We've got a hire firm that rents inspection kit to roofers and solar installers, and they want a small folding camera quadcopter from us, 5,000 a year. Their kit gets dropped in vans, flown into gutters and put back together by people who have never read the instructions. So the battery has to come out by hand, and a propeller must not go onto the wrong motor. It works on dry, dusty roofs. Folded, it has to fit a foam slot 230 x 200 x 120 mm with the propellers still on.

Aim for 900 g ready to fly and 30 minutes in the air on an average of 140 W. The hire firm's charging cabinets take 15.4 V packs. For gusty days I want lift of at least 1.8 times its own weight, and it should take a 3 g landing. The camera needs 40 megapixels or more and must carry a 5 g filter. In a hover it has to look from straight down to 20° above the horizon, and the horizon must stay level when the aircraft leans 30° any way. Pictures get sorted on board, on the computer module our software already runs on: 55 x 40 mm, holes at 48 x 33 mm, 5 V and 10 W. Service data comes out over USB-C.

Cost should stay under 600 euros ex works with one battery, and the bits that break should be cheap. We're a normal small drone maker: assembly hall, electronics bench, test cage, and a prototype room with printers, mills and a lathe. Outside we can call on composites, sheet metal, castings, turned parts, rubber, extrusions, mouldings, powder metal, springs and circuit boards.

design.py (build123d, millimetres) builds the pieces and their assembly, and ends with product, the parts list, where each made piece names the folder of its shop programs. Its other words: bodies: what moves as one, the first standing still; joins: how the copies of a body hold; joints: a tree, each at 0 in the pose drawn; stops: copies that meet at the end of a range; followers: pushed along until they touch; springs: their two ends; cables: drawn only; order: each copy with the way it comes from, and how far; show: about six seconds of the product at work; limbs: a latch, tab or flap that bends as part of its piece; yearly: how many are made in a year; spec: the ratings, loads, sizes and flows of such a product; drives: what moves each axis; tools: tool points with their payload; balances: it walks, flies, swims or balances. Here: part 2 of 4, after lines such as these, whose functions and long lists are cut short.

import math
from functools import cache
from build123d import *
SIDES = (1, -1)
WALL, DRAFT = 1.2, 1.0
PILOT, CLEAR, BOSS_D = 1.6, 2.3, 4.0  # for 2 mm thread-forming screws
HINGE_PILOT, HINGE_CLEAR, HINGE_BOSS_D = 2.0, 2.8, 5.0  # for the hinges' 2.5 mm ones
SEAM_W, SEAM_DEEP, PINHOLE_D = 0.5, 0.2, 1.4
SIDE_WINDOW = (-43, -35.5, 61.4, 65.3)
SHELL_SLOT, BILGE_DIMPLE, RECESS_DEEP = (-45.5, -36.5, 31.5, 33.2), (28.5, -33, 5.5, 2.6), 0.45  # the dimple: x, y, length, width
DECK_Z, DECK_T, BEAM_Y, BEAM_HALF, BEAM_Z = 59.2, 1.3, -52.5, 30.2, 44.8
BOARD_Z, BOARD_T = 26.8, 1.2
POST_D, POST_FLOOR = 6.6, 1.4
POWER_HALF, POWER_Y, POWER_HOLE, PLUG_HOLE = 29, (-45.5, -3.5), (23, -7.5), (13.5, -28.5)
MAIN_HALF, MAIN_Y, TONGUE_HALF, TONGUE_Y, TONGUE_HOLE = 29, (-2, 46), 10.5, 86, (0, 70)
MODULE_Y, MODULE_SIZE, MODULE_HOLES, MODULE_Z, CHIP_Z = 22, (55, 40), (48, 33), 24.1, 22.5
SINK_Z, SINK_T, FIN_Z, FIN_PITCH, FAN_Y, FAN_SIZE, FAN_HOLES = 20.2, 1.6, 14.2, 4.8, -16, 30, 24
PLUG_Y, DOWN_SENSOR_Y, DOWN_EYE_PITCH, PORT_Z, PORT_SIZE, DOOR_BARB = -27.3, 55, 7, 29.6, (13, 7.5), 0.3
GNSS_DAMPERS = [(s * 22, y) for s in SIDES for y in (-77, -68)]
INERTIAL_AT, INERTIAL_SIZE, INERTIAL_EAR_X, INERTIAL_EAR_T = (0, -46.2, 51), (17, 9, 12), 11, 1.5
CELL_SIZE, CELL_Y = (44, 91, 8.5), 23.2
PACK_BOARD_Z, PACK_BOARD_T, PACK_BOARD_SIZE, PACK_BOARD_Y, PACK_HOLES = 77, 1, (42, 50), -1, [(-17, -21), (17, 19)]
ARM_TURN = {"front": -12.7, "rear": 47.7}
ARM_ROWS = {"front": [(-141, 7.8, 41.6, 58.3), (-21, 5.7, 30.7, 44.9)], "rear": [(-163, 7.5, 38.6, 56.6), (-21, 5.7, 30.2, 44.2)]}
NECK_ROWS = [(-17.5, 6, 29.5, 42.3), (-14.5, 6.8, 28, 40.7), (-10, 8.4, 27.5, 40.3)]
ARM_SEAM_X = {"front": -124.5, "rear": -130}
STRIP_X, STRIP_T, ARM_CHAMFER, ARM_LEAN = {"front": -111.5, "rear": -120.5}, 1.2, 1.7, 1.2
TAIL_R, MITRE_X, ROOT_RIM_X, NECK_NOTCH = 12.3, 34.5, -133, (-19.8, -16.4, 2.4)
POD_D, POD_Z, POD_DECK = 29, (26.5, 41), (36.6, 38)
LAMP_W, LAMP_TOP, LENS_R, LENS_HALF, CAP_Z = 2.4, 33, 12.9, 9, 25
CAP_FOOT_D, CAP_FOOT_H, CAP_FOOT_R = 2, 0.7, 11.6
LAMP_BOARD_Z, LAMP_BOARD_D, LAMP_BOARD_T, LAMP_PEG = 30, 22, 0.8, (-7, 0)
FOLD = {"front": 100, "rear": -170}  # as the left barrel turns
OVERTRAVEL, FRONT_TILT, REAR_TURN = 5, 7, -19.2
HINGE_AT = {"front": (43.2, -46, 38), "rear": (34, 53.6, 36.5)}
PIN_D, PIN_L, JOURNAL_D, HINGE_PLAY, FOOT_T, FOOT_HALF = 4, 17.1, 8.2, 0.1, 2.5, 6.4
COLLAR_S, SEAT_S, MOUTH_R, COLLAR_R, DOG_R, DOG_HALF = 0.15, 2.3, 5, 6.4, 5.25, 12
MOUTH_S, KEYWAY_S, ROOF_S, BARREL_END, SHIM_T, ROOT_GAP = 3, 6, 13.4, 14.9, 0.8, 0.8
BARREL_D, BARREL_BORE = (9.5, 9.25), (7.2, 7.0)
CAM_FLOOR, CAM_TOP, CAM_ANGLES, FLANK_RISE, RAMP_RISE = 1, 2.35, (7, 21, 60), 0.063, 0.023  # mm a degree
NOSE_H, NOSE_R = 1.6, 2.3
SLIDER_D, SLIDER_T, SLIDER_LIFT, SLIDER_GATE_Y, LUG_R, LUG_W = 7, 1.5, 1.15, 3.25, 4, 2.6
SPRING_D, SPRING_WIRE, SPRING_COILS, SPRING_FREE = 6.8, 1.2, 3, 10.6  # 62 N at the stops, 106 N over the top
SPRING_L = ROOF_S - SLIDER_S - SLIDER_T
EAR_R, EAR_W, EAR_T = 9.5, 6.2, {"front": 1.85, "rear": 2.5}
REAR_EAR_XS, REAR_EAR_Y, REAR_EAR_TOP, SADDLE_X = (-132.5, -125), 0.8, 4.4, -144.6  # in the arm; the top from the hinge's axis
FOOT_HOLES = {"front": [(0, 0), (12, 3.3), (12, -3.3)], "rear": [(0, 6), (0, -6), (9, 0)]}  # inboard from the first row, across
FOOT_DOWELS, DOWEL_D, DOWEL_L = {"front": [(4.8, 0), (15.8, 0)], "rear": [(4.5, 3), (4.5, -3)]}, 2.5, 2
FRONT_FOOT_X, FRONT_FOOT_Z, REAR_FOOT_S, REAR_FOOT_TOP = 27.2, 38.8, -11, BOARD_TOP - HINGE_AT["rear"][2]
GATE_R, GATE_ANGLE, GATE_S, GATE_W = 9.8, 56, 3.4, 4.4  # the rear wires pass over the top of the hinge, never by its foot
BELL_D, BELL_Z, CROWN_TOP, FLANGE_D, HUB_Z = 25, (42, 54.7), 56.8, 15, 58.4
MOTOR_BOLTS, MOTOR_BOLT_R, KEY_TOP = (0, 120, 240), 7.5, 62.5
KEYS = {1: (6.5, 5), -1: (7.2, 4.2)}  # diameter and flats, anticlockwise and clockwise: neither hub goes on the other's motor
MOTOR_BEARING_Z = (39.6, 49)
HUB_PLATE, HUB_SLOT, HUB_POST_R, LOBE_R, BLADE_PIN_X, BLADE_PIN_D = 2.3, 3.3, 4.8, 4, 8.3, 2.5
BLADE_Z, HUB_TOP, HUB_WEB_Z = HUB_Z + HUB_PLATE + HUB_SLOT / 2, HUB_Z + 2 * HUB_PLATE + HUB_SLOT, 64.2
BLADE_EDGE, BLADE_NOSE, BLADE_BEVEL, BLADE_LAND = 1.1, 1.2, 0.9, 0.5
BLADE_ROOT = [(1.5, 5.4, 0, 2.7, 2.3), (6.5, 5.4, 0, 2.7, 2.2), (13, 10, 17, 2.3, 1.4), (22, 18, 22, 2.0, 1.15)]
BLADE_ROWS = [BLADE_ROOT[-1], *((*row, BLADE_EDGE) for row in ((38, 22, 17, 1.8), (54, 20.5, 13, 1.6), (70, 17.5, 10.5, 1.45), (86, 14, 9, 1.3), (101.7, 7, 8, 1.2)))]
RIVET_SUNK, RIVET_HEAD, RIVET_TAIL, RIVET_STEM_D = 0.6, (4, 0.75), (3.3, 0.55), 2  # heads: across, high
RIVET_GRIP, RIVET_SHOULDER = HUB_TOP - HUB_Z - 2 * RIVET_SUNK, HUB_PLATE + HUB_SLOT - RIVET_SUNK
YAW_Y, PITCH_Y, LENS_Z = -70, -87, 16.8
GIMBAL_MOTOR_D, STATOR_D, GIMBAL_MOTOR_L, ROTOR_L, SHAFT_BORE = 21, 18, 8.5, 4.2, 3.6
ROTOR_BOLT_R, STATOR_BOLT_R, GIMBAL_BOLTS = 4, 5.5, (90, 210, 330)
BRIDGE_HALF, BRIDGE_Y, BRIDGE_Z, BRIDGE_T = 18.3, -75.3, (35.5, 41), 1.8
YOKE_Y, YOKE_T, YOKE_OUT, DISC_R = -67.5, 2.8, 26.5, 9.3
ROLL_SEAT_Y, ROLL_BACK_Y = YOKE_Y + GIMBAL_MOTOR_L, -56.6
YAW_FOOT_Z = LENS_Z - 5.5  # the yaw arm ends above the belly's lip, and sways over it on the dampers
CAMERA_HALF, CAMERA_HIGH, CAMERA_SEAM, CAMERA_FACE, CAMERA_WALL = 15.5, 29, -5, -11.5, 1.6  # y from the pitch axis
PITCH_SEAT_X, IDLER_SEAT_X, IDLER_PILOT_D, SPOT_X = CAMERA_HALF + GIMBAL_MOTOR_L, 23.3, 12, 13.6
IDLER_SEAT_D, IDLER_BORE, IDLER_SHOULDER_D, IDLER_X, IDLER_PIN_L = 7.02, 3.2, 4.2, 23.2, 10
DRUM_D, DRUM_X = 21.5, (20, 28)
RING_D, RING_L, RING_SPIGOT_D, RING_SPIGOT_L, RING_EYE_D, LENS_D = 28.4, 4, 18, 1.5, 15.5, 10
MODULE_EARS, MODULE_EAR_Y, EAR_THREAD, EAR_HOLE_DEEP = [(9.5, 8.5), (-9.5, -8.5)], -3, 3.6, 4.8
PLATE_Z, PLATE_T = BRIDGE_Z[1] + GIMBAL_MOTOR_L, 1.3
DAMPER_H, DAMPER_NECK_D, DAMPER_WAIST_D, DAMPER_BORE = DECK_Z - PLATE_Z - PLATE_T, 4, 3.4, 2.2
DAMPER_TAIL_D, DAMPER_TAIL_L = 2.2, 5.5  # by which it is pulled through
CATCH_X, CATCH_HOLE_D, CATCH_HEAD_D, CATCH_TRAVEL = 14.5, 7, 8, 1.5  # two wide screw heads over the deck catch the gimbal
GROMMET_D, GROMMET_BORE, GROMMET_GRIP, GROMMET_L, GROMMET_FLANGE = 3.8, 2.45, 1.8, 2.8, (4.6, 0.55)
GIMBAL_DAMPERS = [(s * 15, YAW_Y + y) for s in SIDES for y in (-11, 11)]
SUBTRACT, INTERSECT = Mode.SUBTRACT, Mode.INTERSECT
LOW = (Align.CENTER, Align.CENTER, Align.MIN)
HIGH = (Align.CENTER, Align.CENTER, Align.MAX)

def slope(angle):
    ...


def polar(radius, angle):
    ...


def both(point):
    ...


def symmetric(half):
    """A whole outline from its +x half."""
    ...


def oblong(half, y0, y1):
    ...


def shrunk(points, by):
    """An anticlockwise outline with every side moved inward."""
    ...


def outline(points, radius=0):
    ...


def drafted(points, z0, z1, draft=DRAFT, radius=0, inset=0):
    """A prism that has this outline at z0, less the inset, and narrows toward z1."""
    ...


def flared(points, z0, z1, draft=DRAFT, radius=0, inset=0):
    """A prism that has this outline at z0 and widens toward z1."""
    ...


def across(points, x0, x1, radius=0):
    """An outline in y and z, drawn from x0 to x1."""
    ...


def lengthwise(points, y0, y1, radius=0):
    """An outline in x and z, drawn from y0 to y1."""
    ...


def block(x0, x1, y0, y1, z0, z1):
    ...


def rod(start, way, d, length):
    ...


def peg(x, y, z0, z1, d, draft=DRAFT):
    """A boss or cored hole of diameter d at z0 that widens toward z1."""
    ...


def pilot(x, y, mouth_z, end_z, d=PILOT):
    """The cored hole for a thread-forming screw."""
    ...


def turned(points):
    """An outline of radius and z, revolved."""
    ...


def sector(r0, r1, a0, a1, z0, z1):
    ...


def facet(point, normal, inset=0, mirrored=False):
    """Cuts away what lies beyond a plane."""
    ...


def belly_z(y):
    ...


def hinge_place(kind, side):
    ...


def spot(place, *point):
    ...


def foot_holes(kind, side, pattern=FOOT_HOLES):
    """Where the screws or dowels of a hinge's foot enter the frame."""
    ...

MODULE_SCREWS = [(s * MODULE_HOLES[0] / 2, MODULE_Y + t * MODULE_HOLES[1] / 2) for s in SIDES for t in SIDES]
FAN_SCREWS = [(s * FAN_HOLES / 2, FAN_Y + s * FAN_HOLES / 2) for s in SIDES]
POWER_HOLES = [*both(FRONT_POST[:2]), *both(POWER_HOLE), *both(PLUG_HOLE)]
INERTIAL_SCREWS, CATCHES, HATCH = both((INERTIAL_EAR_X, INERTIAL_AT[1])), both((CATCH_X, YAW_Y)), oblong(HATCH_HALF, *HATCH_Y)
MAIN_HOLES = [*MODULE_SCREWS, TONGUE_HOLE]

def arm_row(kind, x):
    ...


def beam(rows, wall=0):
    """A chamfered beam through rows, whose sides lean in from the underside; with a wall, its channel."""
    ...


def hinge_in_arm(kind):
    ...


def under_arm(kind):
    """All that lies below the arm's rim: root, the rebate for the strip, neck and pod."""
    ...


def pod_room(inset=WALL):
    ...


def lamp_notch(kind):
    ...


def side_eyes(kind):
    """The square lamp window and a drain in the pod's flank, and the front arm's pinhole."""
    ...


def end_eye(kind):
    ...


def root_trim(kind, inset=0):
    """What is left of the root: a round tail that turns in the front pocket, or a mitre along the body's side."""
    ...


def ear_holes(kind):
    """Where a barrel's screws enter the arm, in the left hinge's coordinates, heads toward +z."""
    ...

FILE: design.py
def hinge_seat(kind):
    """The room that the barrel and its screws take in the arm."""
    place, r0, r1 = hinge_in_arm(kind), BARREL_D[0] / 2 + 0.04, BARREL_D[1] / 2 + 0.04
    pilots = [place * hole * pilot(0, 0, 1, -7, HINGE_PILOT) for hole in ear_holes(kind)]
    if kind == "front":
        # The socket bears on the leaning barrel where thrust presses it, and is drawn straight down on the other side
        low, end, lean = place.position, spot(place, 0, 0, BARREL_END + SHIM_T), (BARREL_END + SHIM_T) * math.sin(math.radians(FRONT_TILT))
        rows = [(low.Z, lean, r0 + 0.08), (end.Z, 0, r1), (end.Z + 3, 0, r1 - 0.1)]
        ovals = [Location((end.X, end.Y, z), (0, 0, -ARM_TURN[kind])) * outline([(-r - back, -r), (r, -r), (r, r), (-r - back, r)], r - 0.05).outer_wire() for z, back, r in rows]
        return [Solid.make_loft(ovals, ruled=True) & place * block(-9, 9, -9, 9, -2, PIN_L + 0.3), *pilots]
    return [place * turned([(0, -3), (COLLAR_R + 0.4, -3), (COLLAR_R + 0.4, SEAT_S + 0.3), (r0, SEAT_S + 0.3), (r1, BARREL_END), (r1, 24), (0, 24)]), *pilots]


def wire_gate(kind):
    """The notch by which the wires leave the root."""
    if kind == "front":
        x = hinge_in_arm(kind).position.X
        return lengthwise([(x - 16, 35), (x - 0.3, 35), (x - 0.7, 53), (x - 16, 53)], -1, 12) & across([(4.2, 35), (12, 35), (12, 54), (4.5, 54)], x - 17, x)
    (x, y), half = polar(GATE_R, GATE_ANGLE), GATE_W / 2
    return hinge_in_arm(kind) * Solid.extrude(outline([(0, y - half - 0.2), (x + half, y - half), (x + half, y + half), (0, y + half + 0.2)]), (0, 0, GATE_S + 2.6))


def arm_rows(kind):
    return ARM_ROWS[kind] + NECK_ROWS


def arm(kind):
    hinge = hinge_in_arm(kind)
    with BuildPart() as channel:
        add(beam(arm_rows(kind), WALL))
        add(root_trim(kind, WALL), mode=INTERSECT)
        bosses = [(hinge * hole).position for hole in ear_holes(kind)]
        feet, rib_side = ([34], -1) if kind == "front" else ([p.Z for p in bosses], 1)  # the wires run on the other side
        add([peg(p.X, p.Y, z, 60, HINGE_BOSS_D, 0.6) for p, z in zip(bosses, feet)], mode=SUBTRACT)
        add([flared(oblong(0.5, -4, 4), z, 60, 0.5).moved(Pos(p.X, p.Y + 4 * rib_side, 0)) for p, z in zip(bosses, feet)], mode=SUBTRACT)
        if kind == "rear":  # a saddle that bears on the barrel, in line with the screws
            add(flared(oblong(0.9, -1.6, 8), HINGE_AT[kind][2] + 2, 60, 0.5).moved(Pos(SADDLE_X, 0, 0)), mode=SUBTRACT)
        if kind == "front":
            x = hinge.position.X
            add(flared([(x - 5.4, -12), (x + 7.6, -12), (x + 7.6, 4.3), (x - 5.4, 4.3)], 38, 60, 0.5, 3), mode=SUBTRACT)
    with BuildPart() as body:
        add(beam(arm_rows(kind)))
        add(root_trim(kind), mode=INTERSECT)
        add(turned([(0, POD_Z[0]), (POD_D / 2, POD_Z[0]), (POD_D / 2 - 0.25, POD_Z[1] - 0.5), (POD_D / 2 - 0.7, POD_Z[1]), (0, POD_Z[1])]))
        add(under_arm(kind), mode=SUBTRACT)
        add(channel.part - peg(0, 0, POD_DECK[0] - 0.4, 60, POD_D - 0.6, 0), mode=SUBTRACT)
        add([pod_room(), peg(0, 0, POD_DECK[1], POD_Z[1] + 5, BELL_D + 1.1)], mode=SUBTRACT)
        # Motor screws, wire way and the boss for the cap
        add([peg(*polar(MOTOR_BOLT_R, a), POD_DECK[0] - 1, POD_DECK[1] + 1, CLEAR, 0) for a in MOTOR_BOLTS], mode=SUBTRACT)
        add(block(-11.8, -6.4, -2.6, 2.6, POD_DECK[0] - 1, POD_DECK[1] + 1), mode=SUBTRACT)
        add(peg(0, 0, LAMP_BOARD_Z + LAMP_BOARD_T, POD_DECK[0] + 0.3, BOSS_D))
        add(pilot(0, 0, LAMP_BOARD_Z + LAMP_BOARD_T, POD_DECK[0] + 0.6), mode=SUBTRACT)
        add([lamp_notch(kind), *side_eyes(kind), end_eye(kind), wire_gate(kind), *hinge_seat(kind)], mode=SUBTRACT)
        x0, x1, half = NECK_NOTCH
        add(block(x0, x1, -half, half, POD_Z[1], 50) - beam(arm_rows(kind), RECESS_DEEP), mode=SUBTRACT)
        for x in (ARM_SEAM_X[kind], ARM_ROWS[kind][1][0] - 1):
            rows = [arm_row(kind, x - 1), arm_row(kind, x + 1)]
            add(block(x, x + SEAM_W, -12, 12, 20, 70) - beam(rows, SEAM_DEEP), mode=SUBTRACT)
    return body.part


def mirrored(shape):
    with BuildPart() as other:
        mirror(shape, about=Plane.XZ)
    return other.part


@cache
def make_front_left_arm():
    return arm("front")


def make_front_right_arm():
    return mirrored(make_front_left_arm())


@cache
def make_rear_left_arm():
    return arm("rear")


def make_rear_right_arm():
    return mirrored(make_rear_left_arm())


def strip_place(kind):
    """The strip's top face, at the root end."""
    (x0, _, z0, _), (x1, _, z1, _) = arm_row(kind, STRIP_X[kind]), ARM_ROWS[kind][1]
    return Location((x0, 0, z0 + STRIP_T), (0, math.degrees(math.atan2(z0 - z1, x1 - x0)), 0))


def strip(kind):
    (x0, w0, z0, _), (x1, w1, z1, _) = arm_row(kind, STRIP_X[kind]), ARM_ROWS[kind][1]
    length = math.hypot(x1 - x0, z1 - z0)
    plan = [(0.2, -w0), (length - 0.3, -w1), (length - 0.3, w1), (0.2, w0)]
    with BuildPart() as part:
        with BuildSketch():
            Polygon(*plan, align=None)
        extrude(amount=-STRIP_T)
        chamfer(part.edges().group_by(Axis.Z)[0].sort_by(SortBy.LENGTH)[-2:], 0.7)
        add(block(length - 1, length + 6.2, 1.5 - w1, w1 - 1.5, -WALL, 0))  # closes the neck
        with BuildSketch():  # lip that finds the channel
            Polygon(*shrunk(plan, WALL + 0.15), align=None)
            Polygon(*shrunk(plan, WALL + 1.0), align=None, mode=SUBTRACT)
        extrude(amount=1)
    return part.part


def make_front_strip():
    return strip("front")


def make_rear_strip():
    return strip("rear")


CAP_SEAT_Z = LAMP_BOARD_Z - POST_FLOOR


def make_pod_cap():
    r, rim = POD_D / 2 - 0.6, POD_Z[0]
    with BuildPart() as cap:
        add(turned([(CLEAR / 2, CAP_SEAT_Z), (2.2, CAP_SEAT_Z), (2.3, CAP_Z), (r - 1, CAP_Z), (r, CAP_Z + 0.9), (r, rim), (3.4, rim), (3.3, LAMP_BOARD_Z), (CLEAR / 2, LAMP_BOARD_Z)]))
        with PolarLocations(CAP_FOOT_R, 6, 30):  # feet
            add(peg(0, 0, CAP_Z - CAP_FOOT_H, CAP_Z + 0.2, CAP_FOOT_D, 10))
        for a0, a1 in ((50, 110), (250, 310)):  # lips that centre it
            add(sector(LENS_R - 0.7, LENS_R + 0.2, a0, a1, rim - 0.2, rim + 1.2))
        add([peg(*LAMP_PEG, LAMP_BOARD_Z, rim - 0.2, 2.4), peg(*LAMP_PEG, LAMP_BOARD_Z + 1.4, rim, 1.4, 0)])
        add(block(LENS_R - 1.2, POD_D, -LAMP_W / 2 - 0.08, LAMP_W / 2 + 0.08, CAP_Z - 1, rim + 1), mode=SUBTRACT)
    return cap.part


def make_lamp_lens():
    r, rim = LENS_R, POD_Z[0]
    with BuildPart() as lens:
        with BuildSketch(Plane.XZ):
            Polygon((r - 1.15, rim), (r + 0.2, rim), (r + 0.08, LAMP_TOP + 1), (r - 1.03, LAMP_TOP + 1), align=None)
        revolve(axis=Axis.Z, revolution_arc=55)
        add(lens.part.mirror(Plane.XZ))
        add(drafted(oblong(POD_D, -LENS_HALF, LENS_HALF), rim, LAMP_TOP + 2, 0.6), mode=INTERSECT)
        add(drafted([(r - 0.5, -LAMP_W / 2), (POD_D / 2 + 0.15, -LAMP_W / 2), (POD_D / 2 + 0.15, LAMP_W / 2), (r - 0.5, LAMP_W / 2)], rim, LAMP_TOP, 0.6))
        add(lengthwise([(r - 1.1, rim), (r - 1.1, CAP_Z), (r + 0.6, CAP_Z), (POD_D / 2 + 0.15, rim - 0.5), (POD_D / 2 + 0.15, rim)], -LAMP_W / 2, LAMP_W / 2))
    return lens.part


# ---------------------------------------------------------------- Fold hinges
# Cam, keyways and both bearings are packed with PTFE grease
def cam_valley():
    """One valley of the face cam, about x. Every line of it runs level toward the axis, so that a nose bears along its whole length."""
    flat, knee, end = CAM_ANGLES
    knee_z = CAM_FLOOR + (knee - flat) * FLANK_RISE
    half = [(flat, CAM_FLOOR), (knee, knee_z), (end, knee_z + (end - knee) * RAMP_RISE)]
    return Solid.make_loft([Wire.make_polygon([(*polar(r, a), h) for r, h in ((1, z), (6, z), (6, 4), (1, 4))]) for a, z in symmetric(half)[3:] + half], ruled=True)


def hinge_post(kind):
    """The journal with the cam on its end, the pin with its clip groove, and the dog that stops the barrel."""
    groove, r, valley = BARREL_END + SHIM_T, (PIN_D - HINGE_PLAY) / 2, abs(FOLD[kind]) / 2 + OVERTRAVEL
    with BuildPart() as pin:
        add(peg(0, 0, -1, CAM_TOP, JOURNAL_D - HINGE_PLAY, 0))
        add([cam_valley().rotate(Axis.Z, a) for a in sorted({(s * valley + turn) % 360 for s in SIDES for turn in (0, 180)})], mode=SUBTRACT)
        add(turned([(0, 0), (r, 0), (r, groove - 0.05), (1.6, groove - 0.05), (1.6, groove + 0.6), (r, groove + 0.6), (r, PIN_L - 0.3), (r - 0.3, PIN_L), (0, PIN_L)]))
        with BuildSketch(Plane.XY.offset(-1)):
            Polygon(*(polar(r, 180 + a) for r, a in ((DOG_R, -DOG_HALF), (COLLAR_R, -DOG_HALF), (COLLAR_R, DOG_HALF), (DOG_R, DOG_HALF))), align=None)
        extrude(amount=SEAT_S + 0.85)
    return pin.part


def front_foot_holes(pattern=FOOT_HOLES):
    return [spot(hinge_place("front", 1).inverse(), *p) for p in foot_holes("front", 1, pattern)]


def front_foot_top():
    """The foot lies level under the frame and bends into the tilted flange."""
    hole, fall = front_foot_holes()[0], slope(FRONT_TILT)
    return [(-36, hole.Z + (-36 - hole.X) * fall), (hole.X - hole.Z / fall, 0), (8, 0)]


def make_front_hinge_pin():
    holes, dowels, top, knee = front_foot_holes(), front_foot_holes(FOOT_DOWELS), front_foot_top(), -FOOT_HALF - 0.3
    under = [(8, -FOOT_T), (knee, -FOOT_T), (top[0][0], top[0][1] - FOOT_T / math.cos(math.radians(FRONT_TILT)))]
    edge = [(0, FOOT_HALF), (dowels[0].X, 4.2), (holes[1].X + 1, 5.9), (holes[1].X - 1.4, 5.9), (dowels[1].X - 2.2, 1.5)]
    with BuildPart() as pin:
        with BuildSketch(Plane.XY.offset(-8)):
            Circle(FOOT_HALF)
            Polygon(*edge, *((x, -y) for x, y in reversed(edge)), align=None)
        extrude(amount=9)
        add(lengthwise(top + under, -10, 10), mode=INTERSECT)
        add(hinge_post("front"))
        add([peg(p.X + 0.15, p.Y, -9, 0, 3, 0) for p in holes], mode=SUBTRACT)
        with BuildSketch():  # slots, since the dowels lean to the pin
            with Locations(*((p.X + 0.15, p.Y) for p in dowels)):
                SlotCenterToCenter(0.4, DOWEL_D)
        extrude(amount=-9, mode=SUBTRACT)
    return pin.part


def make_rear_hinge_pin():
    top, wide, last = REAR_FOOT_TOP, FOOT_HOLES["rear"][0][1] + 2.6, REAR_FOOT_S - FOOT_HOLES["rear"][2][0]
    with BuildPart() as pin:
        with BuildSketch():
            Circle(FOOT_HALF)
            Polygon((0, FOOT_HALF), (top, FOOT_HALF), (top, -FOOT_HALF), (0, -FOOT_HALF), align=None)
        extrude(amount=-FOOT_T)
        add(across(symmetric([(1.8, last - 2.6), (wide, REAR_FOOT_S - 1.4), (wide, REAR_FOOT_S + 1.4), (FOOT_HALF, REAR_FOOT_S + 4.5), (FOOT_HALF, 0)]), top - FOOT_T, top))
        add(hinge_post("rear"))
        for pattern, d in ((FOOT_HOLES, HINGE_CLEAR), (FOOT_DOWELS, DOWEL_D)):
            add([rod((top + 1, b, REAR_FOOT_S - a), (-1, 0, 0), d, 5) for a, b in pattern["rear"]], mode=SUBTRACT)
    return pin.part


def rear_ear(x0, x1):
    """The outline of the rear barrel's tongue, which runs aft inside the arm."""
    first, last = (hole.position for hole in ear_holes("rear"))
    start = first - (last - first) * 1.5
    with BuildPart() as ear:
        with BuildSketch(Plane.YZ.offset(x0)):
            SlotCenterPoint(((start.Y + last.Y) / 2, (start.Z + last.Z) / 2), (last.Y, last.Z), EAR_W)
        extrude(amount=x1 - x0)
        facet((0, -0.5, 0), (0, 1, 0))
    return ear.part


def barrel_room(kind):
    """The inside of the left barrel: the journal's bearing, two keyways for the slider, and the room of the spring."""
    r, (low, high) = JOURNAL_D / 2, BARREL_BORE
    with BuildPart() as room:
        add(turned([(0, 0), (r + 0.35, 0), (r, 0.35), (r, MOUTH_S), (low / 2, MOUTH_S), (high / 2, ROOF_S), (PIN_D / 2 + 0.2, ROOF_S), (PIN_D / 2, ROOF_S + 0.2), (0, ROOF_S + 0.2)]))
        add(peg(0, 0, MOUTH_S, KEYWAY_S, JOURNAL_D, 0) & block(-5, 5, -LUG_W / 2 - 0.04, LUG_W / 2 + 0.04, 0, 9).rotate(Axis.Z, -FOLD[kind] / 2))
        add(peg(0, 0, ROOF_S, BARREL_END, PIN_D, 0))
    return room.part


def barrel(kind):
    """The left barrel: it bears on the journal and on the pin, has a collar that meets the dog at both ends of the fold, and an ear for the arm."""
    fold, r0, r1 = FOLD[kind], BARREL_D[0] / 2, BARREL_D[1] / 2
    way = math.copysign(1, fold)
    with BuildPart() as part:
        add(turned([(0, COLLAR_S), (MOUTH_R, COLLAR_S), (MOUTH_R, SEAT_S), (r0, SEAT_S), (r1, BARREL_END - 0.3), (r1 - 0.3, BARREL_END), (0, BARREL_END)]))
        start = 180 + way * DOG_HALF
        add(sector(r0, COLLAR_R, start, start + way * (360 - abs(fold) - 2 * DOG_HALF), COLLAR_S, SEAT_S))
        if kind == "front":
            hole = ear_holes(kind)[0]
            x, y, _ = hole.position
            with BuildSketch(Plane.XY.offset(ROOT_GAP)):
                SlotCenterPoint(polar(EAR_R - 2, ARM_TURN[kind]), (x, y), EAR_W)
            extrude(amount=SEAT_S - ROOT_GAP)
            add(peg(x + 0.2, y, -1, SEAT_S, 5.2, 0) & hole * block(-5, 5, -5, 5, -2, EAR_T[kind]))  # level seat for the screw's head
            with BuildSketch(Plane.XY.offset(-1)):  # a close slot clocks the arm
                with Locations((x + 0.1, y)):
                    SlotCenterToCenter(0.4, 2.6)
            extrude(amount=SEAT_S + 1, mode=SUBTRACT)
        else:
            under = REAR_EAR_TOP - EAR_T[kind]
            section = [(0.3, 0), (0.3, 0.4 - r0), (under, -r0 - 1), (under, -30), (r0, -30), (r0, 0)]  # with a gusset under its root
            add(rear_ear(0, REAR_EAR_TOP) & Solid.extrude(outline(section), (0, 0, 30)))
            add([hole * peg(0, 0, -0.5, EAR_T[kind] + 0.5, HINGE_CLEAR, 0) for hole in ear_holes(kind)], mode=SUBTRACT)
        add(barrel_room(kind), mode=SUBTRACT)
    return part.part


def make_front_left_barrel():
    return barrel("front")


def make_front_right_barrel():
    return mirrored(barrel("front"))


def make_rear_left_barrel():
    return barrel("rear")


def make_rear_right_barrel():
    return mirrored(barrel("rear"))


def make_cam_slider():
    """Two rounded noses ride on the cam, and the lugs over them run in the barrel's keyways."""
    with BuildPart() as nose:
        for r in (NOSE_R, LUG_R + 0.2):
            with BuildSketch(Plane.YZ.offset(r)):
                Ellipse(r * LUG_W / 2 / (LUG_R + 0.2), NOSE_H)
        loft(ruled=True)
        facet((0, 0, 0), (0, 0, 1))
    with BuildPart() as slider:
        with BuildSketch():
            Circle(SLIDER_D / 2)
            Rectangle(2 * LUG_R + 1, LUG_W)
            Circle(LUG_R, mode=INTERSECT)
        extrude(amount=SLIDER_T)
        chamfer(slider.edges().group_by(Axis.Z)[-1], 0.2)
        add([(nose.part & peg(0, 0, -2, 1, 2 * LUG_R, 0)).rotate(Axis.Z, a) for a in (0, 180)])
        Hole(PIN_D / 2 + 0.06)
        facet((0, SLIDER_GATE_Y, 0), (0, 1, 0))  # keeps the gate's stub off the barrel
    return slider.part


def ring(bore, outside, length):
    with BuildPart() as part:
        Cylinder(outside / 2, length, align=LOW)
        Cylinder(bore / 2, length, align=LOW, mode=SUBTRACT)
    return part.part


def make_hinge_spring():
    return ring(SPRING_D - 2 * SPRING_WIRE, SPRING_D, SPRING_L)


def make_hinge_shim():
    return ring(4.3, 9, SHIM_T)


def make_hinge_clip():
    with BuildPart() as clip:
        add(ring(3.2, 7, 0.6))
        with BuildSketch():
            Polygon((-1.35, 0), (1.35, 0), (1.35, 1.2), (2.2, 4), (-2.2, 4), (-1.35, 1.2), align=None)
        extrude(amount=1, mode=SUBTRACT)
    return clip.part


# ---------------------------------------------------------------- Motors and propellers
def make_motor_base():
    z = POD_DECK[1]
    with BuildPart() as base:
        with BuildSketch(Plane.XY.offset(z)):
            Circle(5.6)
            with PolarLocations(MOTOR_BOLT_R / 2, 3):
                SlotCenterToCenter(MOTOR_BOLT_R, 4.6)
        extrude(amount=4)
        add(peg(0, 0, z, MOTOR_BEARING_Z[1] + 3, 10, 0))
        add([peg(0, 0, z, MOTOR_BEARING_Z[0] + 3, 8, 0), peg(0, 0, z, 60, 6.6, 0), peg(0, 0, MOTOR_BEARING_Z[1], 60, 8, 0)], mode=SUBTRACT)
        add([peg(*polar(MOTOR_BOLT_R, a), z, z + 4, 2, 0) for a in MOTOR_BOLTS], mode=SUBTRACT)
    return base.part


def make_motor_stator():  # twelve wound teeth
    with BuildPart() as stator:
        with BuildSketch(Plane.XY.offset(44)):
            Circle(10.1)
            Circle(9.3, mode=SUBTRACT)
            with PolarLocations(9.7, 12, 15):
                Rectangle(2, 1.2, mode=SUBTRACT)
            Circle(6.2)
        extrude(amount=7)
        with BuildSketch(Plane.XY.offset(42.8)):
            with PolarLocations(7.7, 12):
                RectangleRounded(3.5, 2.9, 0.6)
        extrude(amount=9.4)
        add(peg(0, 0, 40, 60, 10, 0), mode=SUBTRACT)
    return stator.part


def make_motor_bearing():
    return ring(3.04, 8, 3)


def motor_bell(spin):
    r, (low, top), (key_d, flats) = BELL_D / 2, BELL_Z, KEYS[spin]
    with BuildPart() as bell:
        add(turned([(0, 38.7), (2.2, 38.7), (2.2, 39.55), (1.5, 39.55), (1.5, 52.05), (2.2, 52.05), (2.8, 53.4), (2.8, 55.4), (8.3, 55.4), (8.3, 53.2), (r - 0.8, 53.2),
                    (r - 0.8, low), (r, low), (r, top - 2.3), (r - 0.2, top - 2.2), (r - 0.2, top - 1.9), (r + 0.1, top - 1.8), (r + 0.1, top - 1.1), (r - 1.2, top), (9.8, top), (9.4, CROWN_TOP - 0.4),
                    (FLANGE_D / 2 - 1, CROWN_TOP), (FLANGE_D / 2, CROWN_TOP + 0.4), (FLANGE_D / 2, HUB_Z - 0.4), (FLANGE_D / 2 - 0.5, HUB_Z), (0, HUB_Z)]))
        with PolarLocations(9.1, 14):  # cooling slots
            add(block(-1.3, 1.3, -1.1, 1.1, top + 0.1, CROWN_TOP + 0.1), mode=SUBTRACT)
        with PolarLocations(11.1, 14):  # magnets
            add(block(-0.7, 0.75, -1.9, 1.9, 43.8, 51.2))
        add(peg(0, 0, HUB_Z, KEY_TOP, key_d, 0) & block(-flats / 2, flats / 2, -5, 5, 0, 70))
        add(peg(0, 0, KEY_TOP, KEY_TOP - 5.5, 2.5, 0), mode=SUBTRACT)
    return bell.part


def make_motor_bell():
    return motor_bell(1)


def make_clockwise_bell():
    return motor_bell(-1)


def propeller_hub(spin):
    slot_z, (key_d, flats) = HUB_Z + HUB_PLATE, KEYS[spin]
    with BuildPart() as hub:
        with BuildSketch(Plane.XY.offset(HUB_Z)) as plan:
            Circle(HUB_POST_R + 0.4)
            Rectangle(2 * BLADE_PIN_X, 5.6)
            with GridLocations(2 * BLADE_PIN_X, 0, 2, 1):
                Circle(LOBE_R)
        extrude(amount=HUB_PLATE)
        extrude(plan.sketch.moved(Pos(0, 0, HUB_PLATE + HUB_SLOT)).moved(Pos(0, 0, HUB_Z - plan.sketch.center().Z)), amount=HUB_PLATE)
        add(peg(0, 0, slot_z, HUB_TOP + 0.5, 2 * HUB_POST_R, 0))
        add([peg(s * BLADE_PIN_X, 0, slot_z, slot_z + HUB_SLOT, 7.6, 0) for s in SIDES], mode=SUBTRACT)
        add([peg(s * BLADE_PIN_X, 0, z, HUB_TOP, d + 0.1, 0) for s in SIDES for z, d in ((slot_z, BLADE_PIN_D), (HUB_Z, RIVET_STEM_D))], mode=SUBTRACT)
        add([peg(s * BLADE_PIN_X, 0, z, z + RIVET_SUNK, 4.2, 0) for s in SIDES for z in (HUB_Z, HUB_TOP - RIVET_SUNK)], mode=SUBTRACT)
        key = peg(0, 0, KEY_TOP + 0.15, HUB_Z, key_d + 0.08, 0.6) & flared(oblong(flats / 2 + 0.04, -5, 5), KEY_TOP + 0.15, HUB_Z, 0.6)
        add([key, peg(0, 0, HUB_Z, HUB_TOP, 2.7, 0), peg(0, 0, HUB_WEB_Z, HUB_TOP + 1, 5)], mode=SUBTRACT)
    return hub.part


def make_propeller_hub():
    return propeller_hub(1)


def make_clockwise_hub():
    return propeller_hub(-1)


def rivet_head():
    d, high = RIVET_HEAD
    return [(BLADE_PIN_D / 2, 0), (d / 2, 0), (d / 2, high - 0.2), (d / 2 - 0.2, high), (0, high)]


def rivet_shank(end):
    return [(RIVET_STEM_D / 2, end), (RIVET_STEM_D / 2, -RIVET_SHOULDER), (BLADE_PIN_D / 2, -RIVET_SHOULDER)]


def make_blade_pin():
    """A shoulder rivet: its tail grips the hub's lower plate alone, so that the blade stays free."""
    (d, high), end = RIVET_TAIL, -RIVET_GRIP
    with BuildPart() as pin:
        with BuildSketch(Plane.XZ):
            Polygon((0, end - high), (d / 2 - 0.2, end - high), (d / 2, end - high + 0.2), (d / 2, end), *rivet_shank(end), *rivet_head(), align=None)
        revolve(axis=Axis.Z)
    return pin.part


def blade_section(row):
    """A cambered aerofoil with a round nose and a bevelled tail; the blade turns anticlockwise."""
    x, chord, pitch, thick, edge = row
    lead, camber = chord * (0.5 if x < 10 else 0.42), 0.035 * chord * (x > 10)

    def at(aft, half):
        return Vector(x, lead - aft, (lead - aft) * slope(pitch) + 4 * camber * aft * (chord - aft) / chord ** 2 + half)

    upper, lower = ([at(aft, s * t / 2) for aft, t in ((BLADE_NOSE, edge), (0.45 * chord, thick), (chord - BLADE_BEVEL, edge))] for s in SIDES)
    back, face = (Edge.make_spline(points, parameters=[0, 0.45, 1]) for points in (upper, lower))
    nose = Edge.make_bezier(upper[0], upper[0] - back % 0 * BLADE_NOSE * 4 / 3, lower[0] - face % 0 * BLADE_NOSE * 4 / 3, lower[0])
    land = (edge - BLADE_EDGE + BLADE_LAND) / 2
    return Wire([nose, face, *Wire.make_polygon([lower[-1], at(chord, -land), at(chord, land), upper[-1]], close=False).edges(), back])


def blade():
    with BuildPart() as part:
        add(Solid.make_loft([blade_section(row) for row in BLADE_ROOT], ruled=True))
        add(Solid.make_loft([blade_section(row) for row in BLADE_ROWS]))
        Cylinder(3.6, HUB_SLOT - 0.2)
        Hole(BLADE_PIN_D / 2 + 0.08)
    return part.part


def make_blade_ccw():
    return blade()


def make_blade_cw():
    return mirrored(blade())

# ---------------------------------------------------------------- Gimbal
def bolt_circle(radius):
    return [polar(radius, a) for a in GIMBAL_BOLTS]


# Each motor stands on the face of its rotor, with z toward the stator
YAW_MOTOR = Location((0, YAW_Y, BRIDGE_Z[1]))
ROLL_MOTOR = Location(Plane((0, YOKE_Y, LENS_Z), x_dir=(-1, 0, 0), z_dir=(0, 1, 0)))
PITCH_MOTOR = Location(Plane((CAMERA_HALF, PITCH_Y, LENS_Z), x_dir=(0, 1, 0), z_dir=(1, 0, 0)))
CAMERA = Location((0, PITCH_Y, LENS_Z))
SUNK_D, SUNK_H, SUNK_MOUTH = 3.0, 0.7, 3.3  # head of ISO 7046 M1.6, and its countersink


def make_gimbal_rotor():
    r = GIMBAL_MOTOR_D / 2
    with BuildPart() as rotor:
        add(turned([(SHAFT_BORE / 2, 0), (r - 0.5, 0), (r, 0.5), (r, ROTOR_L - 0.3), (r - 0.3, ROTOR_L), (2.5, ROTOR_L), (2.5, GIMBAL_MOTOR_L - 0.5), (SHAFT_BORE / 2, GIMBAL_MOTOR_L - 0.5)]))
        add([peg(x, y, 0, 3.5, 1.6, 0) for x, y in bolt_circle(ROTOR_BOLT_R)], mode=SUBTRACT)
    return rotor.part


def make_gimbal_stator():
    with BuildPart() as stator:
        add(ring(5.06, STATOR_D, GIMBAL_MOTOR_L - ROTOR_L - 0.1).moved(Pos(0, 0, ROTOR_L + 0.1)))
        add([peg(x, y, GIMBAL_MOTOR_L, GIMBAL_MOTOR_L - 3.5, 1.6, 0) for x, y in bolt_circle(STATOR_BOLT_R)], mode=SUBTRACT)
    return stator.part


def sunk_hole(place):
    """A countersunk hole for M1.6 whose mouth lies at the place's origin."""
    return place * turned([(0, 1), (SUNK_MOUTH / 2 + 1, 1), (0.9, 0.9 - SUNK_MOUTH / 2), (0.9, -4), (0, -4)])


def make_damper():  # 30 Shore A; the waist tunes the gimbal to 30 Hz, well under the rotors' 85 to 115 Hz in hover
    r, h, t, waist, tail = DAMPER_NECK_D / 2, DAMPER_H, DECK_T, DAMPER_WAIST_D / 2, DAMPER_TAIL_D / 2
    barb, tip = h + t + 1.8, h + t + 1.8 + DAMPER_TAIL_L
    with BuildPart() as damper:
        with BuildSketch(Plane.XZ):
            with BuildLine():
                Polyline((2.9, 0), (r, 0), (r, -t), (2.8, -t), (2.8, -t - 0.5), (1.9, -t - 1.6), (DAMPER_BORE / 2, -t - 1.6), (DAMPER_BORE / 2, h), (0, h),
                         (0, tip), (tail - 0.3, tip), (tail, tip - 0.3), (tail, barb), (2.8, h + t + 0.5), (2.8, h + t), (r, h + t), (r, h), (2.9, h), (2.9, h - 0.6), (waist, h - 1.3), (waist, 1.3), (2.9, 0.6), close=True)
            make_face()
        revolve(axis=Axis.Z)
    return damper.part


def make_grommet():  # the leads' plugs, 2.6 by 0.8, pass through it end on
    r, bore, (flange, high) = GROMMET_D / 2, GROMMET_BORE / 2, GROMMET_FLANGE
    with BuildPart() as grommet:
        with BuildSketch(Plane.XZ):
            Polygon((bore, -GROMMET_L), (r - 0.14, -GROMMET_L), (r - 0.14, -GROMMET_GRIP), (r, 0.3 - GROMMET_GRIP), (r, 0),
                    (flange / 2, 0), (flange / 2, high), (bore + 0.3, high), (bore, high - 0.3), align=None)
        revolve(axis=Axis.Z)
    return grommet.part


CATCH_Z = DECK_Z + DECK_T + CATCH_TRAVEL


def make_gimbal_plate():
    top = CATCH_Z - PLATE_Z
    with BuildPart() as plate:
        with BuildSketch():
            Circle(11)
            SlotCenterToCenter(2 * CATCH_X, 7.6)
            for x, y in GIMBAL_DAMPERS:
                SlotCenterPoint((x / 2, (y - YAW_Y) / 2), (x, y - YAW_Y), 7.6)
        extrude(amount=PLATE_T)
        add(turned([(9, PLATE_T - 0.2), (10.2, PLATE_T - 0.2), (10.1, PLATE_T + 1.8), (9.1, PLATE_T + 1.8)]))
        add([peg(x, 0, top, PLATE_T - 0.2, BOSS_D, 0.55) for x, _ in CATCHES])
        add([pilot(x, 0, top, PLATE_T + 1) for x, _ in CATCHES], mode=SUBTRACT)
        with Locations(*((x, y - YAW_Y) for x, y in GIMBAL_DAMPERS)):
            Hole(DAMPER_NECK_D / 2)
        with Locations(*bolt_circle(STATOR_BOLT_R)):
            Hole(0.9)
        Hole(2.5)
    return plate.part


BRIDGE_PLAN = symmetric([(BRIDGE_HALF, BRIDGE_Y), (BRIDGE_HALF, -60.5), (10, ROLL_BACK_Y + 0.5)])
ROLL_SEAT_TOP, CABLE_WAY_Z = LENS_Z + 10, 32.2
ROLL_STATOR_SCREWS = [ROLL_MOTOR * Pos(x, y, ROLL_BACK_Y - 0.15 - YOKE_Y) for x, y in bolt_circle(STATOR_BOLT_R)]


def yaw_arm_casting():
    low, top = BRIDGE_Z
    plan = [(14.8, -66.3), (BRIDGE_HALF - 0.3, -66.3), (BRIDGE_HALF - 0.3, -60.7), (9.9, ROLL_BACK_Y + 0.3)]
    inner = [(7.6, ROLL_SEAT_Y - 0.9), (7.8, ROLL_SEAT_Y - 0.1), (9.8, ROLL_SEAT_Y - 0.1), (14.8, -62)]
    plan = [*plan, *((-x, y) for x, y in reversed(plan)), *((-x, y) for x, y in reversed(inner)), *inner]
    shield = symmetric([(7.8, YAW_FOOT_Z), (9.4, LENS_Z - 4), (10.5, LENS_Z + 4), (BRIDGE_HALF + 1, LENS_Z + 9), (BRIDGE_HALF + 1, top)])
    with BuildPart() as casting:
        add(drafted(BRIDGE_PLAN, low, top, 2, 1.5))
        add(drafted(BRIDGE_PLAN, low, top - BRIDGE_T, 3, 1.0, 1.6), mode=SUBTRACT)
        add(drafted(plan, top - 1, YAW_FOOT_Z - 0.3, 0.9) & lengthwise(shield, -80, -50))
    return casting.part


def make_yaw_arm():
    with BuildPart() as part:
        add(yaw_arm_casting())
        add(block(-8.5, 8.5, ROLL_SEAT_Y - 3, ROLL_SEAT_Y, 0, ROLL_SEAT_TOP), mode=SUBTRACT)
        add([YAW_MOTOR * peg(x, y, 1, -3, 1.8, 0) for x, y in bolt_circle(ROTOR_BOLT_R)], mode=SUBTRACT)
        add([YAW_MOTOR * peg(0, 0, 1, -3, SHAFT_BORE, 0), ROLL_MOTOR * peg(0, 0, 7, 13, SHAFT_BORE, 0)], mode=SUBTRACT)
        add([sunk_hole(place) for place in ROLL_STATOR_SCREWS], mode=SUBTRACT)
        add(rod((0, ROLL_BACK_Y + 2, CABLE_WAY_Z), (0, -1, 0), SHAFT_BORE, 6.5), mode=SUBTRACT)  # cable way
    return part.part


YOKE_MILLED_Y = PITCH_Y + 11.2
ROLL_ROTOR_SCREWS = [ROLL_MOTOR * Location((x, y, -YOKE_T), (180, 0, 0)) for x, y in bolt_circle(ROTOR_BOLT_R)]
PITCH_STATOR_SCREWS = [PITCH_MOTOR * Pos(x, y, YOKE_OUT - CAMERA_HALF) for x, y in bolt_circle(STATOR_BOLT_R)]


def yoke_inside():
    """The gap between the cheeks as cast, in plan."""
    front, bar = PITCH_Y - DISC_R - 0.5, YOKE_Y - YOKE_T
    left, right = ([(s * (seat - 0.3), front), (s * (seat - 1.0), bar - 3), (s * (seat - 4), bar)] for s, seat in ((1, PITCH_SEAT_X), (-1, IDLER_SEAT_X)))
    return [*right, *reversed(left)]


def yoke_casting():
    outer = [(YOKE_OUT + 0.35, PITCH_Y - DISC_R - 0.5), (YOKE_OUT + 0.6, PITCH_Y), (YOKE_OUT + 0.2, YOKE_Y - 4.5), (YOKE_OUT - 4.3, YOKE_Y)]
    plan = [*symmetric(outer), *yoke_inside()]
    with BuildPart() as casting:
        with BuildSketch(Plane.YZ):
            with Locations((PITCH_Y, LENS_Z)):
                Circle(DISC_R)
            Polygon((PITCH_Y, LENS_Z - 3.9), (YOKE_Y, LENS_Z - 3.3), (YOKE_Y, LENS_Z + 3.3), (PITCH_Y, LENS_Z + 3.9), align=None)
        extrude(amount=30, both=True)
        add(Solid.extrude(outline(plan), (0, 0, 40)), mode=INTERSECT)
        add(ROLL_MOTOR * peg(0, 0, 0, -YOKE_T, 16, 2))
        add(across([(PITCH_Y, LENS_Z - 0.8), (YOKE_Y, LENS_Z - 1), (YOKE_Y, LENS_Z + 1), (PITCH_Y, LENS_Z + 0.8)], YOKE_OUT - 1.2, 30), mode=SUBTRACT)  # cable groove
    return casting.part


def make_yoke():
    with BuildPart() as part:
        add(yoke_casting())
        cuts = [(PITCH_SEAT_X - 3, PITCH_SEAT_X), (YOKE_OUT, 30), (-IDLER_SEAT_X, 3 - IDLER_SEAT_X), (-30, -YOKE_OUT)]
        add([block(a, b, PITCH_Y - 12, YOKE_MILLED_Y, 0, 40) for a, b in cuts], mode=SUBTRACT)
        add([sunk_hole(place) for place in ROLL_ROTOR_SCREWS + PITCH_STATOR_SCREWS], mode=SUBTRACT)
        add([ROLL_MOTOR * peg(0, 0, 1, -4, SHAFT_BORE, 0), PITCH_MOTOR * peg(0, 0, 7, 13, SHAFT_BORE, 0)], mode=SUBTRACT)
        add(rod((-20, PITCH_Y, LENS_Z), (-1, 0, 0), IDLER_SEAT_D, 9), mode=SUBTRACT)
    return part.part


def make_drum_cap():
    r, length, floor = DRUM_D / 2, DRUM_X[1] - DRUM_X[0], YOKE_OUT + 0.03 - DRUM_X[0]
    with BuildPart() as cap:
        add(turned([(r - 1.05, 0), (r, 0), (r - 0.12, length - 0.8), (r - 0.9, length), (8.3, length), (8.3, length - 0.25), (7.8, length - 0.25), (7.8, length),
                    (0, length), (0, floor + 0.3), (7.4, floor + 0.3), (7.4, floor), (r - 1.25, floor)]))
        add(drum_notch(), mode=SUBTRACT)
    return cap.part


def drum_notch():
    return across(symmetric([(4.3, -1), (4.1, YOKE_OUT + 0.03 - DRUM_X[0])]), 8, 12)


def along_lens(shape):
    """Turns z to point forward, out of the lens."""
    return shape.rotate(Axis.X, 90)


def housing_body():
    """The camera's shell with stock on its sides: square at the front, round at the back about the pitch axis."""
    with BuildPart() as body:
        add(along_lens(drafted(oblong(CAMERA_HALF + 0.85, -CAMERA_HIGH / 2, CAMERA_HIGH / 2), -CAMERA_SEAM, -16, 1.3, 5.5)))
        add(rod((-20, 0, 0), (1, 0, 0), CAMERA_HIGH + 0.1, 40) + block(-20, 20, -10, 0, -20, 20), mode=INTERSECT)
    return body.part


def camera_housing_casting():
    with BuildPart() as casting:
        add(housing_body())
        add(housing_room(), mode=SUBTRACT)
    return casting.part


def housing_room(grow=0):
    high = CAMERA_HIGH / 2 - CAMERA_WALL + grow
    with BuildPart() as room:
        add(along_lens(drafted(oblong(SPOT_X + 0.05 + grow, -high, high), 1 - CAMERA_SEAM, -16, 2.2, 3.4 + grow)))
        add(rod((-20, 0, 0), (1, 0, 0), 2 * high, 40) + block(-20, 20, -10, 0, -20, 20), mode=INTERSECT)
    return room.part


def make_camera_housing():
    with BuildPart() as housing:
        add(camera_housing_casting())
        add([block(s * CAMERA_HALF, s * 20, -20, 20, -20, 20) for s in SIDES], mode=SUBTRACT)
        add([rod((0, 0, 0), (-1, 0, 0), IDLER_PILOT_D, 20), rod((0, 0, 0), (1, 0, 0), IDLER_PILOT_D - 0.4, SPOT_X), rod((0, 0, 0), (1, 0, 0), SHAFT_BORE, 20)], mode=SUBTRACT)
        add([rod((0, y, z), (1, 0, 0), 1.8, 20) for y, z in bolt_circle(ROTOR_BOLT_R)], mode=SUBTRACT)
    return housing.part


def front_body():
    start, end = -CAMERA_SEAM, -CAMERA_FACE
    with BuildPart() as body:
        add(drafted(oblong(CAMERA_HALF, -CAMERA_HIGH / 2, CAMERA_HIGH / 2), start, end, 2, 5))
        add(turned([(0, start), (RING_D / 2 + 0.1 + end - start, start), (RING_D / 2 + 0.1, end), (0, end)]), mode=INTERSECT)
    return body.part


def camera_front_casting():
    """Built with z forward, from the pitch axis."""
    high = CAMERA_HIGH / 2 - CAMERA_WALL - 0.12
    with BuildPart() as casting:
        add(front_body())
        add(drafted(oblong(SPOT_X - 0.1, -high, high), -CAMERA_SEAM, -CAMERA_SEAM - 1.2, 3, 3.4))  # spigot
        add(front_room(), mode=SUBTRACT)
        add([peg(x, y, -MODULE_EAR_Y, -CAMERA_FACE - 1, 3.8, 2) for x, y in MODULE_EARS])
        add(peg(0, 0, -CAMERA_FACE - 2, -CAMERA_FACE + 1, RING_SPIGOT_D + 0.1, 2), mode=SUBTRACT)
        add(rod((-20, 0, 0), (1, 0, 0), IDLER_PILOT_D + 0.3, 40), mode=SUBTRACT)  # clears the idler hub and the motor's screws
    return casting.part


def front_room(grow=0):
    high, end = CAMERA_HIGH / 2 - CAMERA_WALL - 1.3 + grow, -CAMERA_FACE - CAMERA_WALL + grow
    with BuildPart() as room:
        add(drafted(oblong(SPOT_X - 1.3 + grow, -high, high), -CAMERA_SEAM - 1.3, end, 3, 2.4 + grow))
        add(turned([(0, 0), (RING_D / 2 - 0.6 + grow + end, 0), (RING_D / 2 - 0.6 + grow, end), (0, end)]), mode=INTERSECT)
    return room.part


def make_camera_front():
    with BuildPart() as front:
        add(camera_front_casting())
        add([peg(x, y, -MODULE_EAR_Y, EAR_HOLE_DEEP - MODULE_EAR_Y, 1.6, 0) for x, y in MODULE_EARS], mode=SUBTRACT)
    return front.part


RING_PROFILE = [(LENS_D / 2 + 0.1, -RING_SPIGOT_L), (RING_SPIGOT_D / 2 - 0.3, -RING_SPIGOT_L), (RING_SPIGOT_D / 2, 0.3 - RING_SPIGOT_L), (RING_SPIGOT_D / 2, 0), (RING_D / 2, 0),
                (RING_D / 2, RING_L - 0.8), (RING_D / 2 - 0.8, RING_L), (12.1, RING_L), (11.4, RING_L - 0.7), (RING_EYE_D / 2, RING_L - 0.7), (RING_EYE_D / 2, RING_L - 1.5),
                (LENS_D / 2 + 0.1, 0.8)]


def make_lens_ring():
    with BuildPart() as part:
        with BuildSketch(Plane.XZ):
            Polygon(*RING_PROFILE, align=None)
        revolve(axis=Axis.Z)
    return part.part


IDLER_PILOT_L, IDLER_L = 1.8, IDLER_X - CAMERA_HALF  # the shoulder stops the bearing's inner ring
IDLER_PROFILE = [(IDLER_BORE / 2, -IDLER_PILOT_L), (IDLER_PILOT_D / 2 - 0.32, -IDLER_PILOT_L), (IDLER_PILOT_D / 2 - 0.02, 0.3 - IDLER_PILOT_L), (IDLER_PILOT_D / 2 - 0.02, 0),
                 (GIMBAL_MOTOR_D / 2, 0), (GIMBAL_MOTOR_D / 2, ROTOR_L - 0.3), (GIMBAL_MOTOR_D / 2 - 0.3, ROTOR_L), (3.5, ROTOR_L), (3.5, IDLER_L - 0.7),
                 (IDLER_SHOULDER_D / 2, IDLER_L - 0.7), (IDLER_SHOULDER_D / 2, IDLER_L), (IDLER_BORE / 2, IDLER_L)]


def make_idler_hub():
    with BuildPart() as part:
        with BuildSketch(Plane.XZ):
            Polygon(*IDLER_PROFILE, align=None)
        revolve(axis=Axis.Z)
    return part.part


def make_idler_pin():
    with BuildPart() as pin:
        Cylinder(1.5, IDLER_PIN_L, align=LOW)
        chamfer(pin.edges().filter_by(GeomType.CIRCLE), 0.3)
    return pin.part


def make_camera_module():  # sensor board with the gyro on its back, holder and lens barrel, with z forward
    ears = -MODULE_EAR_Y
    with BuildPart() as module:
        add(block(-1.5, 1.5, -1.5, 1.5, -8.3, -7.5))
        add([block(-8, 8, -7, 7, -7.5, -6.5), block(-7, 7, -6.5, 6.5, -6.5, ears - 1.2), peg(0, 0, 0, -CAMERA_FACE - 1.7, 14, 0), peg(0, 0, 0, -CAMERA_FACE + 0.7, LENS_D, 0)])
        with BuildSketch(Plane.XY.offset(ears)):
            Circle(8)
            SlotCenterPoint((0, 0), MODULE_EARS[0], 4.2)
        extrude(amount=-1.2)
        add([peg(x, y, 0, 5, 1.8, 0) for x, y in MODULE_EARS], mode=SUBTRACT)
    return module.part


def make_lens_glass():
    with BuildPart() as glass:
        with BuildSketch(Plane.XZ):
            with BuildLine():
                Polyline((0, 1.5), (0, 0), (4.4, 0), (4.4, 0.4))
                TangentArc((0, 1.5), (4.4, 0.4), tangent=(1, 0))
            make_face()
        revolve(axis=Axis.Z)
    return glass.part


# ---------------------------------------------------------------- Boards, cooling and bought units
POWER_OUTLINE = oblong(POWER_HALF, *POWER_Y)
MAIN_OUTLINE = symmetric([(MAIN_HALF, MAIN_Y[0]), (MAIN_HALF, MAIN_Y[1]), (TONGUE_HALF, MAIN_Y[1]), (TONGUE_HALF, TONGUE_Y)])
PACK_OUTLINE = oblong(PACK_BOARD_SIZE[0] / 2, PACK_BOARD_Y - PACK_BOARD_SIZE[1] / 2, PACK_BOARD_Y + PACK_BOARD_SIZE[1] / 2)
BOARD_CORNER, BOARD_HOLE_D, LAMP_PEG_HOLE_D = 2, 2.2, 1.6
# Where leads meet the boards
PHASE_X, PHASE_YS = 27.2, {"front": (-42.8, -38.7, -34.6), "rear": (-22.4, -18.3, -14.2)}
LAMP_PAD_X, LAMP_PAD_Y, LAMP_PAD_PITCH = 27.7, {"front": -29, "rear": -8.4}, 2.2
LAMP_PADS, LINK_YS = [(-7.5, 3.6), (-5.3, 5.6)], (-8.6, 19.4)  # the link is a stock 32-way flat cable, 30 long
POWER_LINK = ["ESC_SELECT2", "ESC_SELECT4", "ESC_MISO", *["GND"] * 3, "PWM2", "PWM4", "FAULT", "PACK_TX", "PACK_RX", "PWM1", "PWM3",
              *["GND"] * 6, *["+5V"] * 9, "ESC_SCK", "ESC_MOSI", "ESC_SELECT3", "ESC_SELECT1"]  # 0.5 A a contact
# All these sockets lie under the hatch, and are plugged from the empty bay
MAIN_PLUGS = {"satellite": (-13.5, 1.5), "inertial": (-13.5, 9), "blower": (-14.5, 17), "camera": (13, 1.8), "pitch": (14.5, 8.5), "roll": (14.5, 14.5), "yaw": (14.5, 20.5)}
COMPUTER_SOCKETS, SOCKET_SIZE, AERIAL_AT = [(0, MODULE_Y - s * 17) for s in SIDES], (12.6, 5, 1.15), (25, 13)  # 40 poles at 0.5, stacking 1.5
PACK_PADS = {"pack plus": (-8, -22.5), "pack minus": (8, -22.5), "cell plus": (-14, 9), "cell minus": (8, -7), "bus": (0, -23.5), "taps": (16.5, -14)}


def bare_board(points, holes, thickness):
    with BuildPart() as board:
        extrude(outline(points, BOARD_CORNER), amount=thickness)
        with Locations(*holes):
            Hole(BOARD_HOLE_D / 2)
    return board.part


def make_power_board():
    return bare_board(POWER_OUTLINE, POWER_HOLES, BOARD_T)


def make_main_board():
    return bare_board(MAIN_OUTLINE, MAIN_HOLES, BOARD_T)


def make_battery_board():
    return bare_board(PACK_OUTLINE, PACK_HOLES, PACK_BOARD_T)


def make_lamp_board():
    with BuildPart() as board:
        Cylinder(LAMP_BOARD_D / 2, LAMP_BOARD_T, align=LOW)
        Hole(BOARD_HOLE_D / 2)
        with Locations(LAMP_PEG):
            Hole(LAMP_PEG_HOLE_D / 2)
    return board.part


SINK_PLAN = symmetric([(17, FAN_Y - FAN_SIZE / 2 - 1), (17, 0), (28, 0), (28, 43.5)])
SINK_STOCK, CHIP_SIZE, THERMAL_PAD_T = 0.4, 18, 1  # the pad is squeezed by 30 %


def heat_sink_casting():
    top = SINK_Z + SINK_T
    with BuildPart() as casting:
        add(drafted(SINK_PLAN, top, SINK_Z, 3, 2))
        with GridLocations(FIN_PITCH, 0, 9, 1):
            add(flared(oblong(0.55, 2, 42), FIN_Z, SINK_Z, 2.5, 0.5))
        add([peg(x, y, MODULE_Z + SINK_STOCK, top, 4.4, 3) for x, y in MODULE_SCREWS])
        add([peg(x, y, MODULE_Z + SINK_STOCK, top, 4.4, 3) for x, y in FAN_SCREWS])
    return casting.part


def make_heat_sink():
    with BuildPart() as sink:
        add(heat_sink_casting())
        facet((0, 0, MODULE_Z), (0, 0, 1))
        add([peg(x, y, SINK_Z, MODULE_Z, 2.2, 0) for x, y in MODULE_SCREWS], mode=SUBTRACT)
        add([peg(x, y, SINK_Z, MODULE_Z, 2, 0) for x, y in FAN_SCREWS], mode=SUBTRACT)
    return sink.part


def make_thermal_pad():
    with BuildPart() as pad:
        with BuildSketch():
            RectangleRounded(CHIP_SIZE, CHIP_SIZE, 1)
        extrude(amount=THERMAL_PAD_T)
    return pad.part


def make_computer():
    w, h = MODULE_SIZE
    with BuildPart() as module:
        extrude(outline(oblong(w / 2, MODULE_Y - h / 2, MODULE_Y + h / 2), 3).moved(Pos(0, 0, MODULE_Z)), amount=1.2)
        add([peg(x, y, MODULE_Z, BOARD_Z, 4.5, 0) for x, y in MODULE_SCREWS])
        add([block(-5.6, 5.6, y - 1.45, y + 1.45, MODULE_Z, BOARD_Z - 0.35) for _, y in COMPUTER_SOCKETS])
        add([peg(x, y, MODULE_Z - 1.25, MODULE_Z, 2, 0) for x, y in both(AERIAL_AT)])  # U.FL sockets
        add(block(-CHIP_SIZE / 2, CHIP_SIZE / 2, MODULE_Y - CHIP_SIZE / 2, MODULE_Y + CHIP_SIZE / 2, CHIP_Z, MODULE_Z))
        add([block(s * 12, s * 22, MODULE_Y - 7, MODULE_Y + 7, MODULE_Z - 1.2, MODULE_Z) for s in SIDES])
        add([peg(x, y, MODULE_Z, BOARD_Z, 2.4, 0) for x, y in MODULE_SCREWS], mode=SUBTRACT)
    return module.part


def make_computer_socket():  # its sprung contacts are left out
    with BuildPart() as socket:
        Box(*SOCKET_SIZE, align=HIGH)
        with Locations((0, 0, -0.25)):
            Box(11.4, 3.1, 1, align=HIGH, mode=SUBTRACT)
    return socket.part


FAN_H, FAN_EAR_T = 6, 2.5


def make_blower():
    """Hangs below the sink, whose face is at z = 0; it draws from below and blows aft."""
    with BuildPart() as case:
        with BuildSketch():
            RectangleRounded(FAN_SIZE, FAN_SIZE, 2.5)
        extrude(amount=-FAN_H)
        add([peg(0, 0, -0.7, 0.7 - FAN_H, 26, 0), peg(0, 0, -1, -FAN_H, 19, 0), block(-7, 12, 0, FAN_SIZE, -0.7, 0.7 - FAN_H)], mode=SUBTRACT)
        add([peg(x, y - FAN_Y, -FAN_EAR_T, -FAN_H, 5, 0) for x, y in FAN_SCREWS], mode=SUBTRACT)
        add([peg(x, y - FAN_Y, 0, -FAN_H, 2.2, 0) for x, y in FAN_SCREWS], mode=SUBTRACT)
        add([peg(0, 0, -0.5, -5, 11, 0), peg(0, 0, -1.1, -1.6, 23, 0)])
        with PolarLocations(9.5, 15):
            add(block(-2, 2, -0.25, 0.25, -1.5, -4.9).rotate(Axis.Z, 25))
    return case.part


def make_gnss_module():
    y = sum(p[1] for p in GNSS_DAMPERS) / 4
    with BuildPart() as module:
        extrude(outline(oblong(25.5, y - 8.5, y + 8.5), 2), amount=DECK_T)
        add([block(-15, 15, y - 14, y + 15, 0, DECK_T), block(-12.5, 12.5, y - 12.5, y + 12.5, 0, DECK_T + 4), block(-8, 8, y - 6, y + 6, -2.2, 0)])
        with Locations(*GNSS_DAMPERS):
            Hole(DAMPER_NECK_D / 2)
    return module.part


def make_down_sensor():
    low = belly_z(DOWN_SENSOR_Y) + 2
    with BuildPart() as sensor:
        add(block(-10.2, 10.2, DOWN_SENSOR_Y - 4, DOWN_SENSOR_Y + 4, low + 3, BOARD_Z))
        add([peg(k * DOWN_EYE_PITCH, DOWN_SENSOR_Y, low, low + 3, 6, 0) for k in (-1, 0, 1)])
    return sensor.part


def make_inertial_module():
    """The gyro sits on a heated weight in silicone, inside the case."""
    w, d, h = INERTIAL_SIZE
    with BuildPart() as module:
        with BuildSketch():
            SlotCenterToCenter(2 * INERTIAL_EAR_X, 4.6)
        extrude(amount=INERTIAL_EAR_T)
        with BuildSketch(Plane.XY.offset(-4)):
            RectangleRounded(w, d, 1)
        extrude(amount=h)
        with GridLocations(2 * INERTIAL_EAR_X, 0, 2, 1):
            Hole(CLEAR / 2)
    return module.part


def make_vent_mesh():
    y0, y1, z0, z1 = SIDE_WINDOW
    with BuildPart() as mesh:
        Box(y1 - y0 + 0.6, z1 - z0 + 1.4, 0.2, align=HIGH)
    return mesh.part


def make_antenna():
    with BuildPart() as antenna:
        Box(50, 7, 0.6, align=LOW)
    return antenna.part


def make_cell():
    with BuildPart() as cell:
        Box(*CELL_SIZE, align=LOW)
        fillet(cell.edges().filter_by(Axis.Y), 1.5)
    return cell.part


BLADE_XS = [(k - 2.5) * 2.8 for k in range(6)]
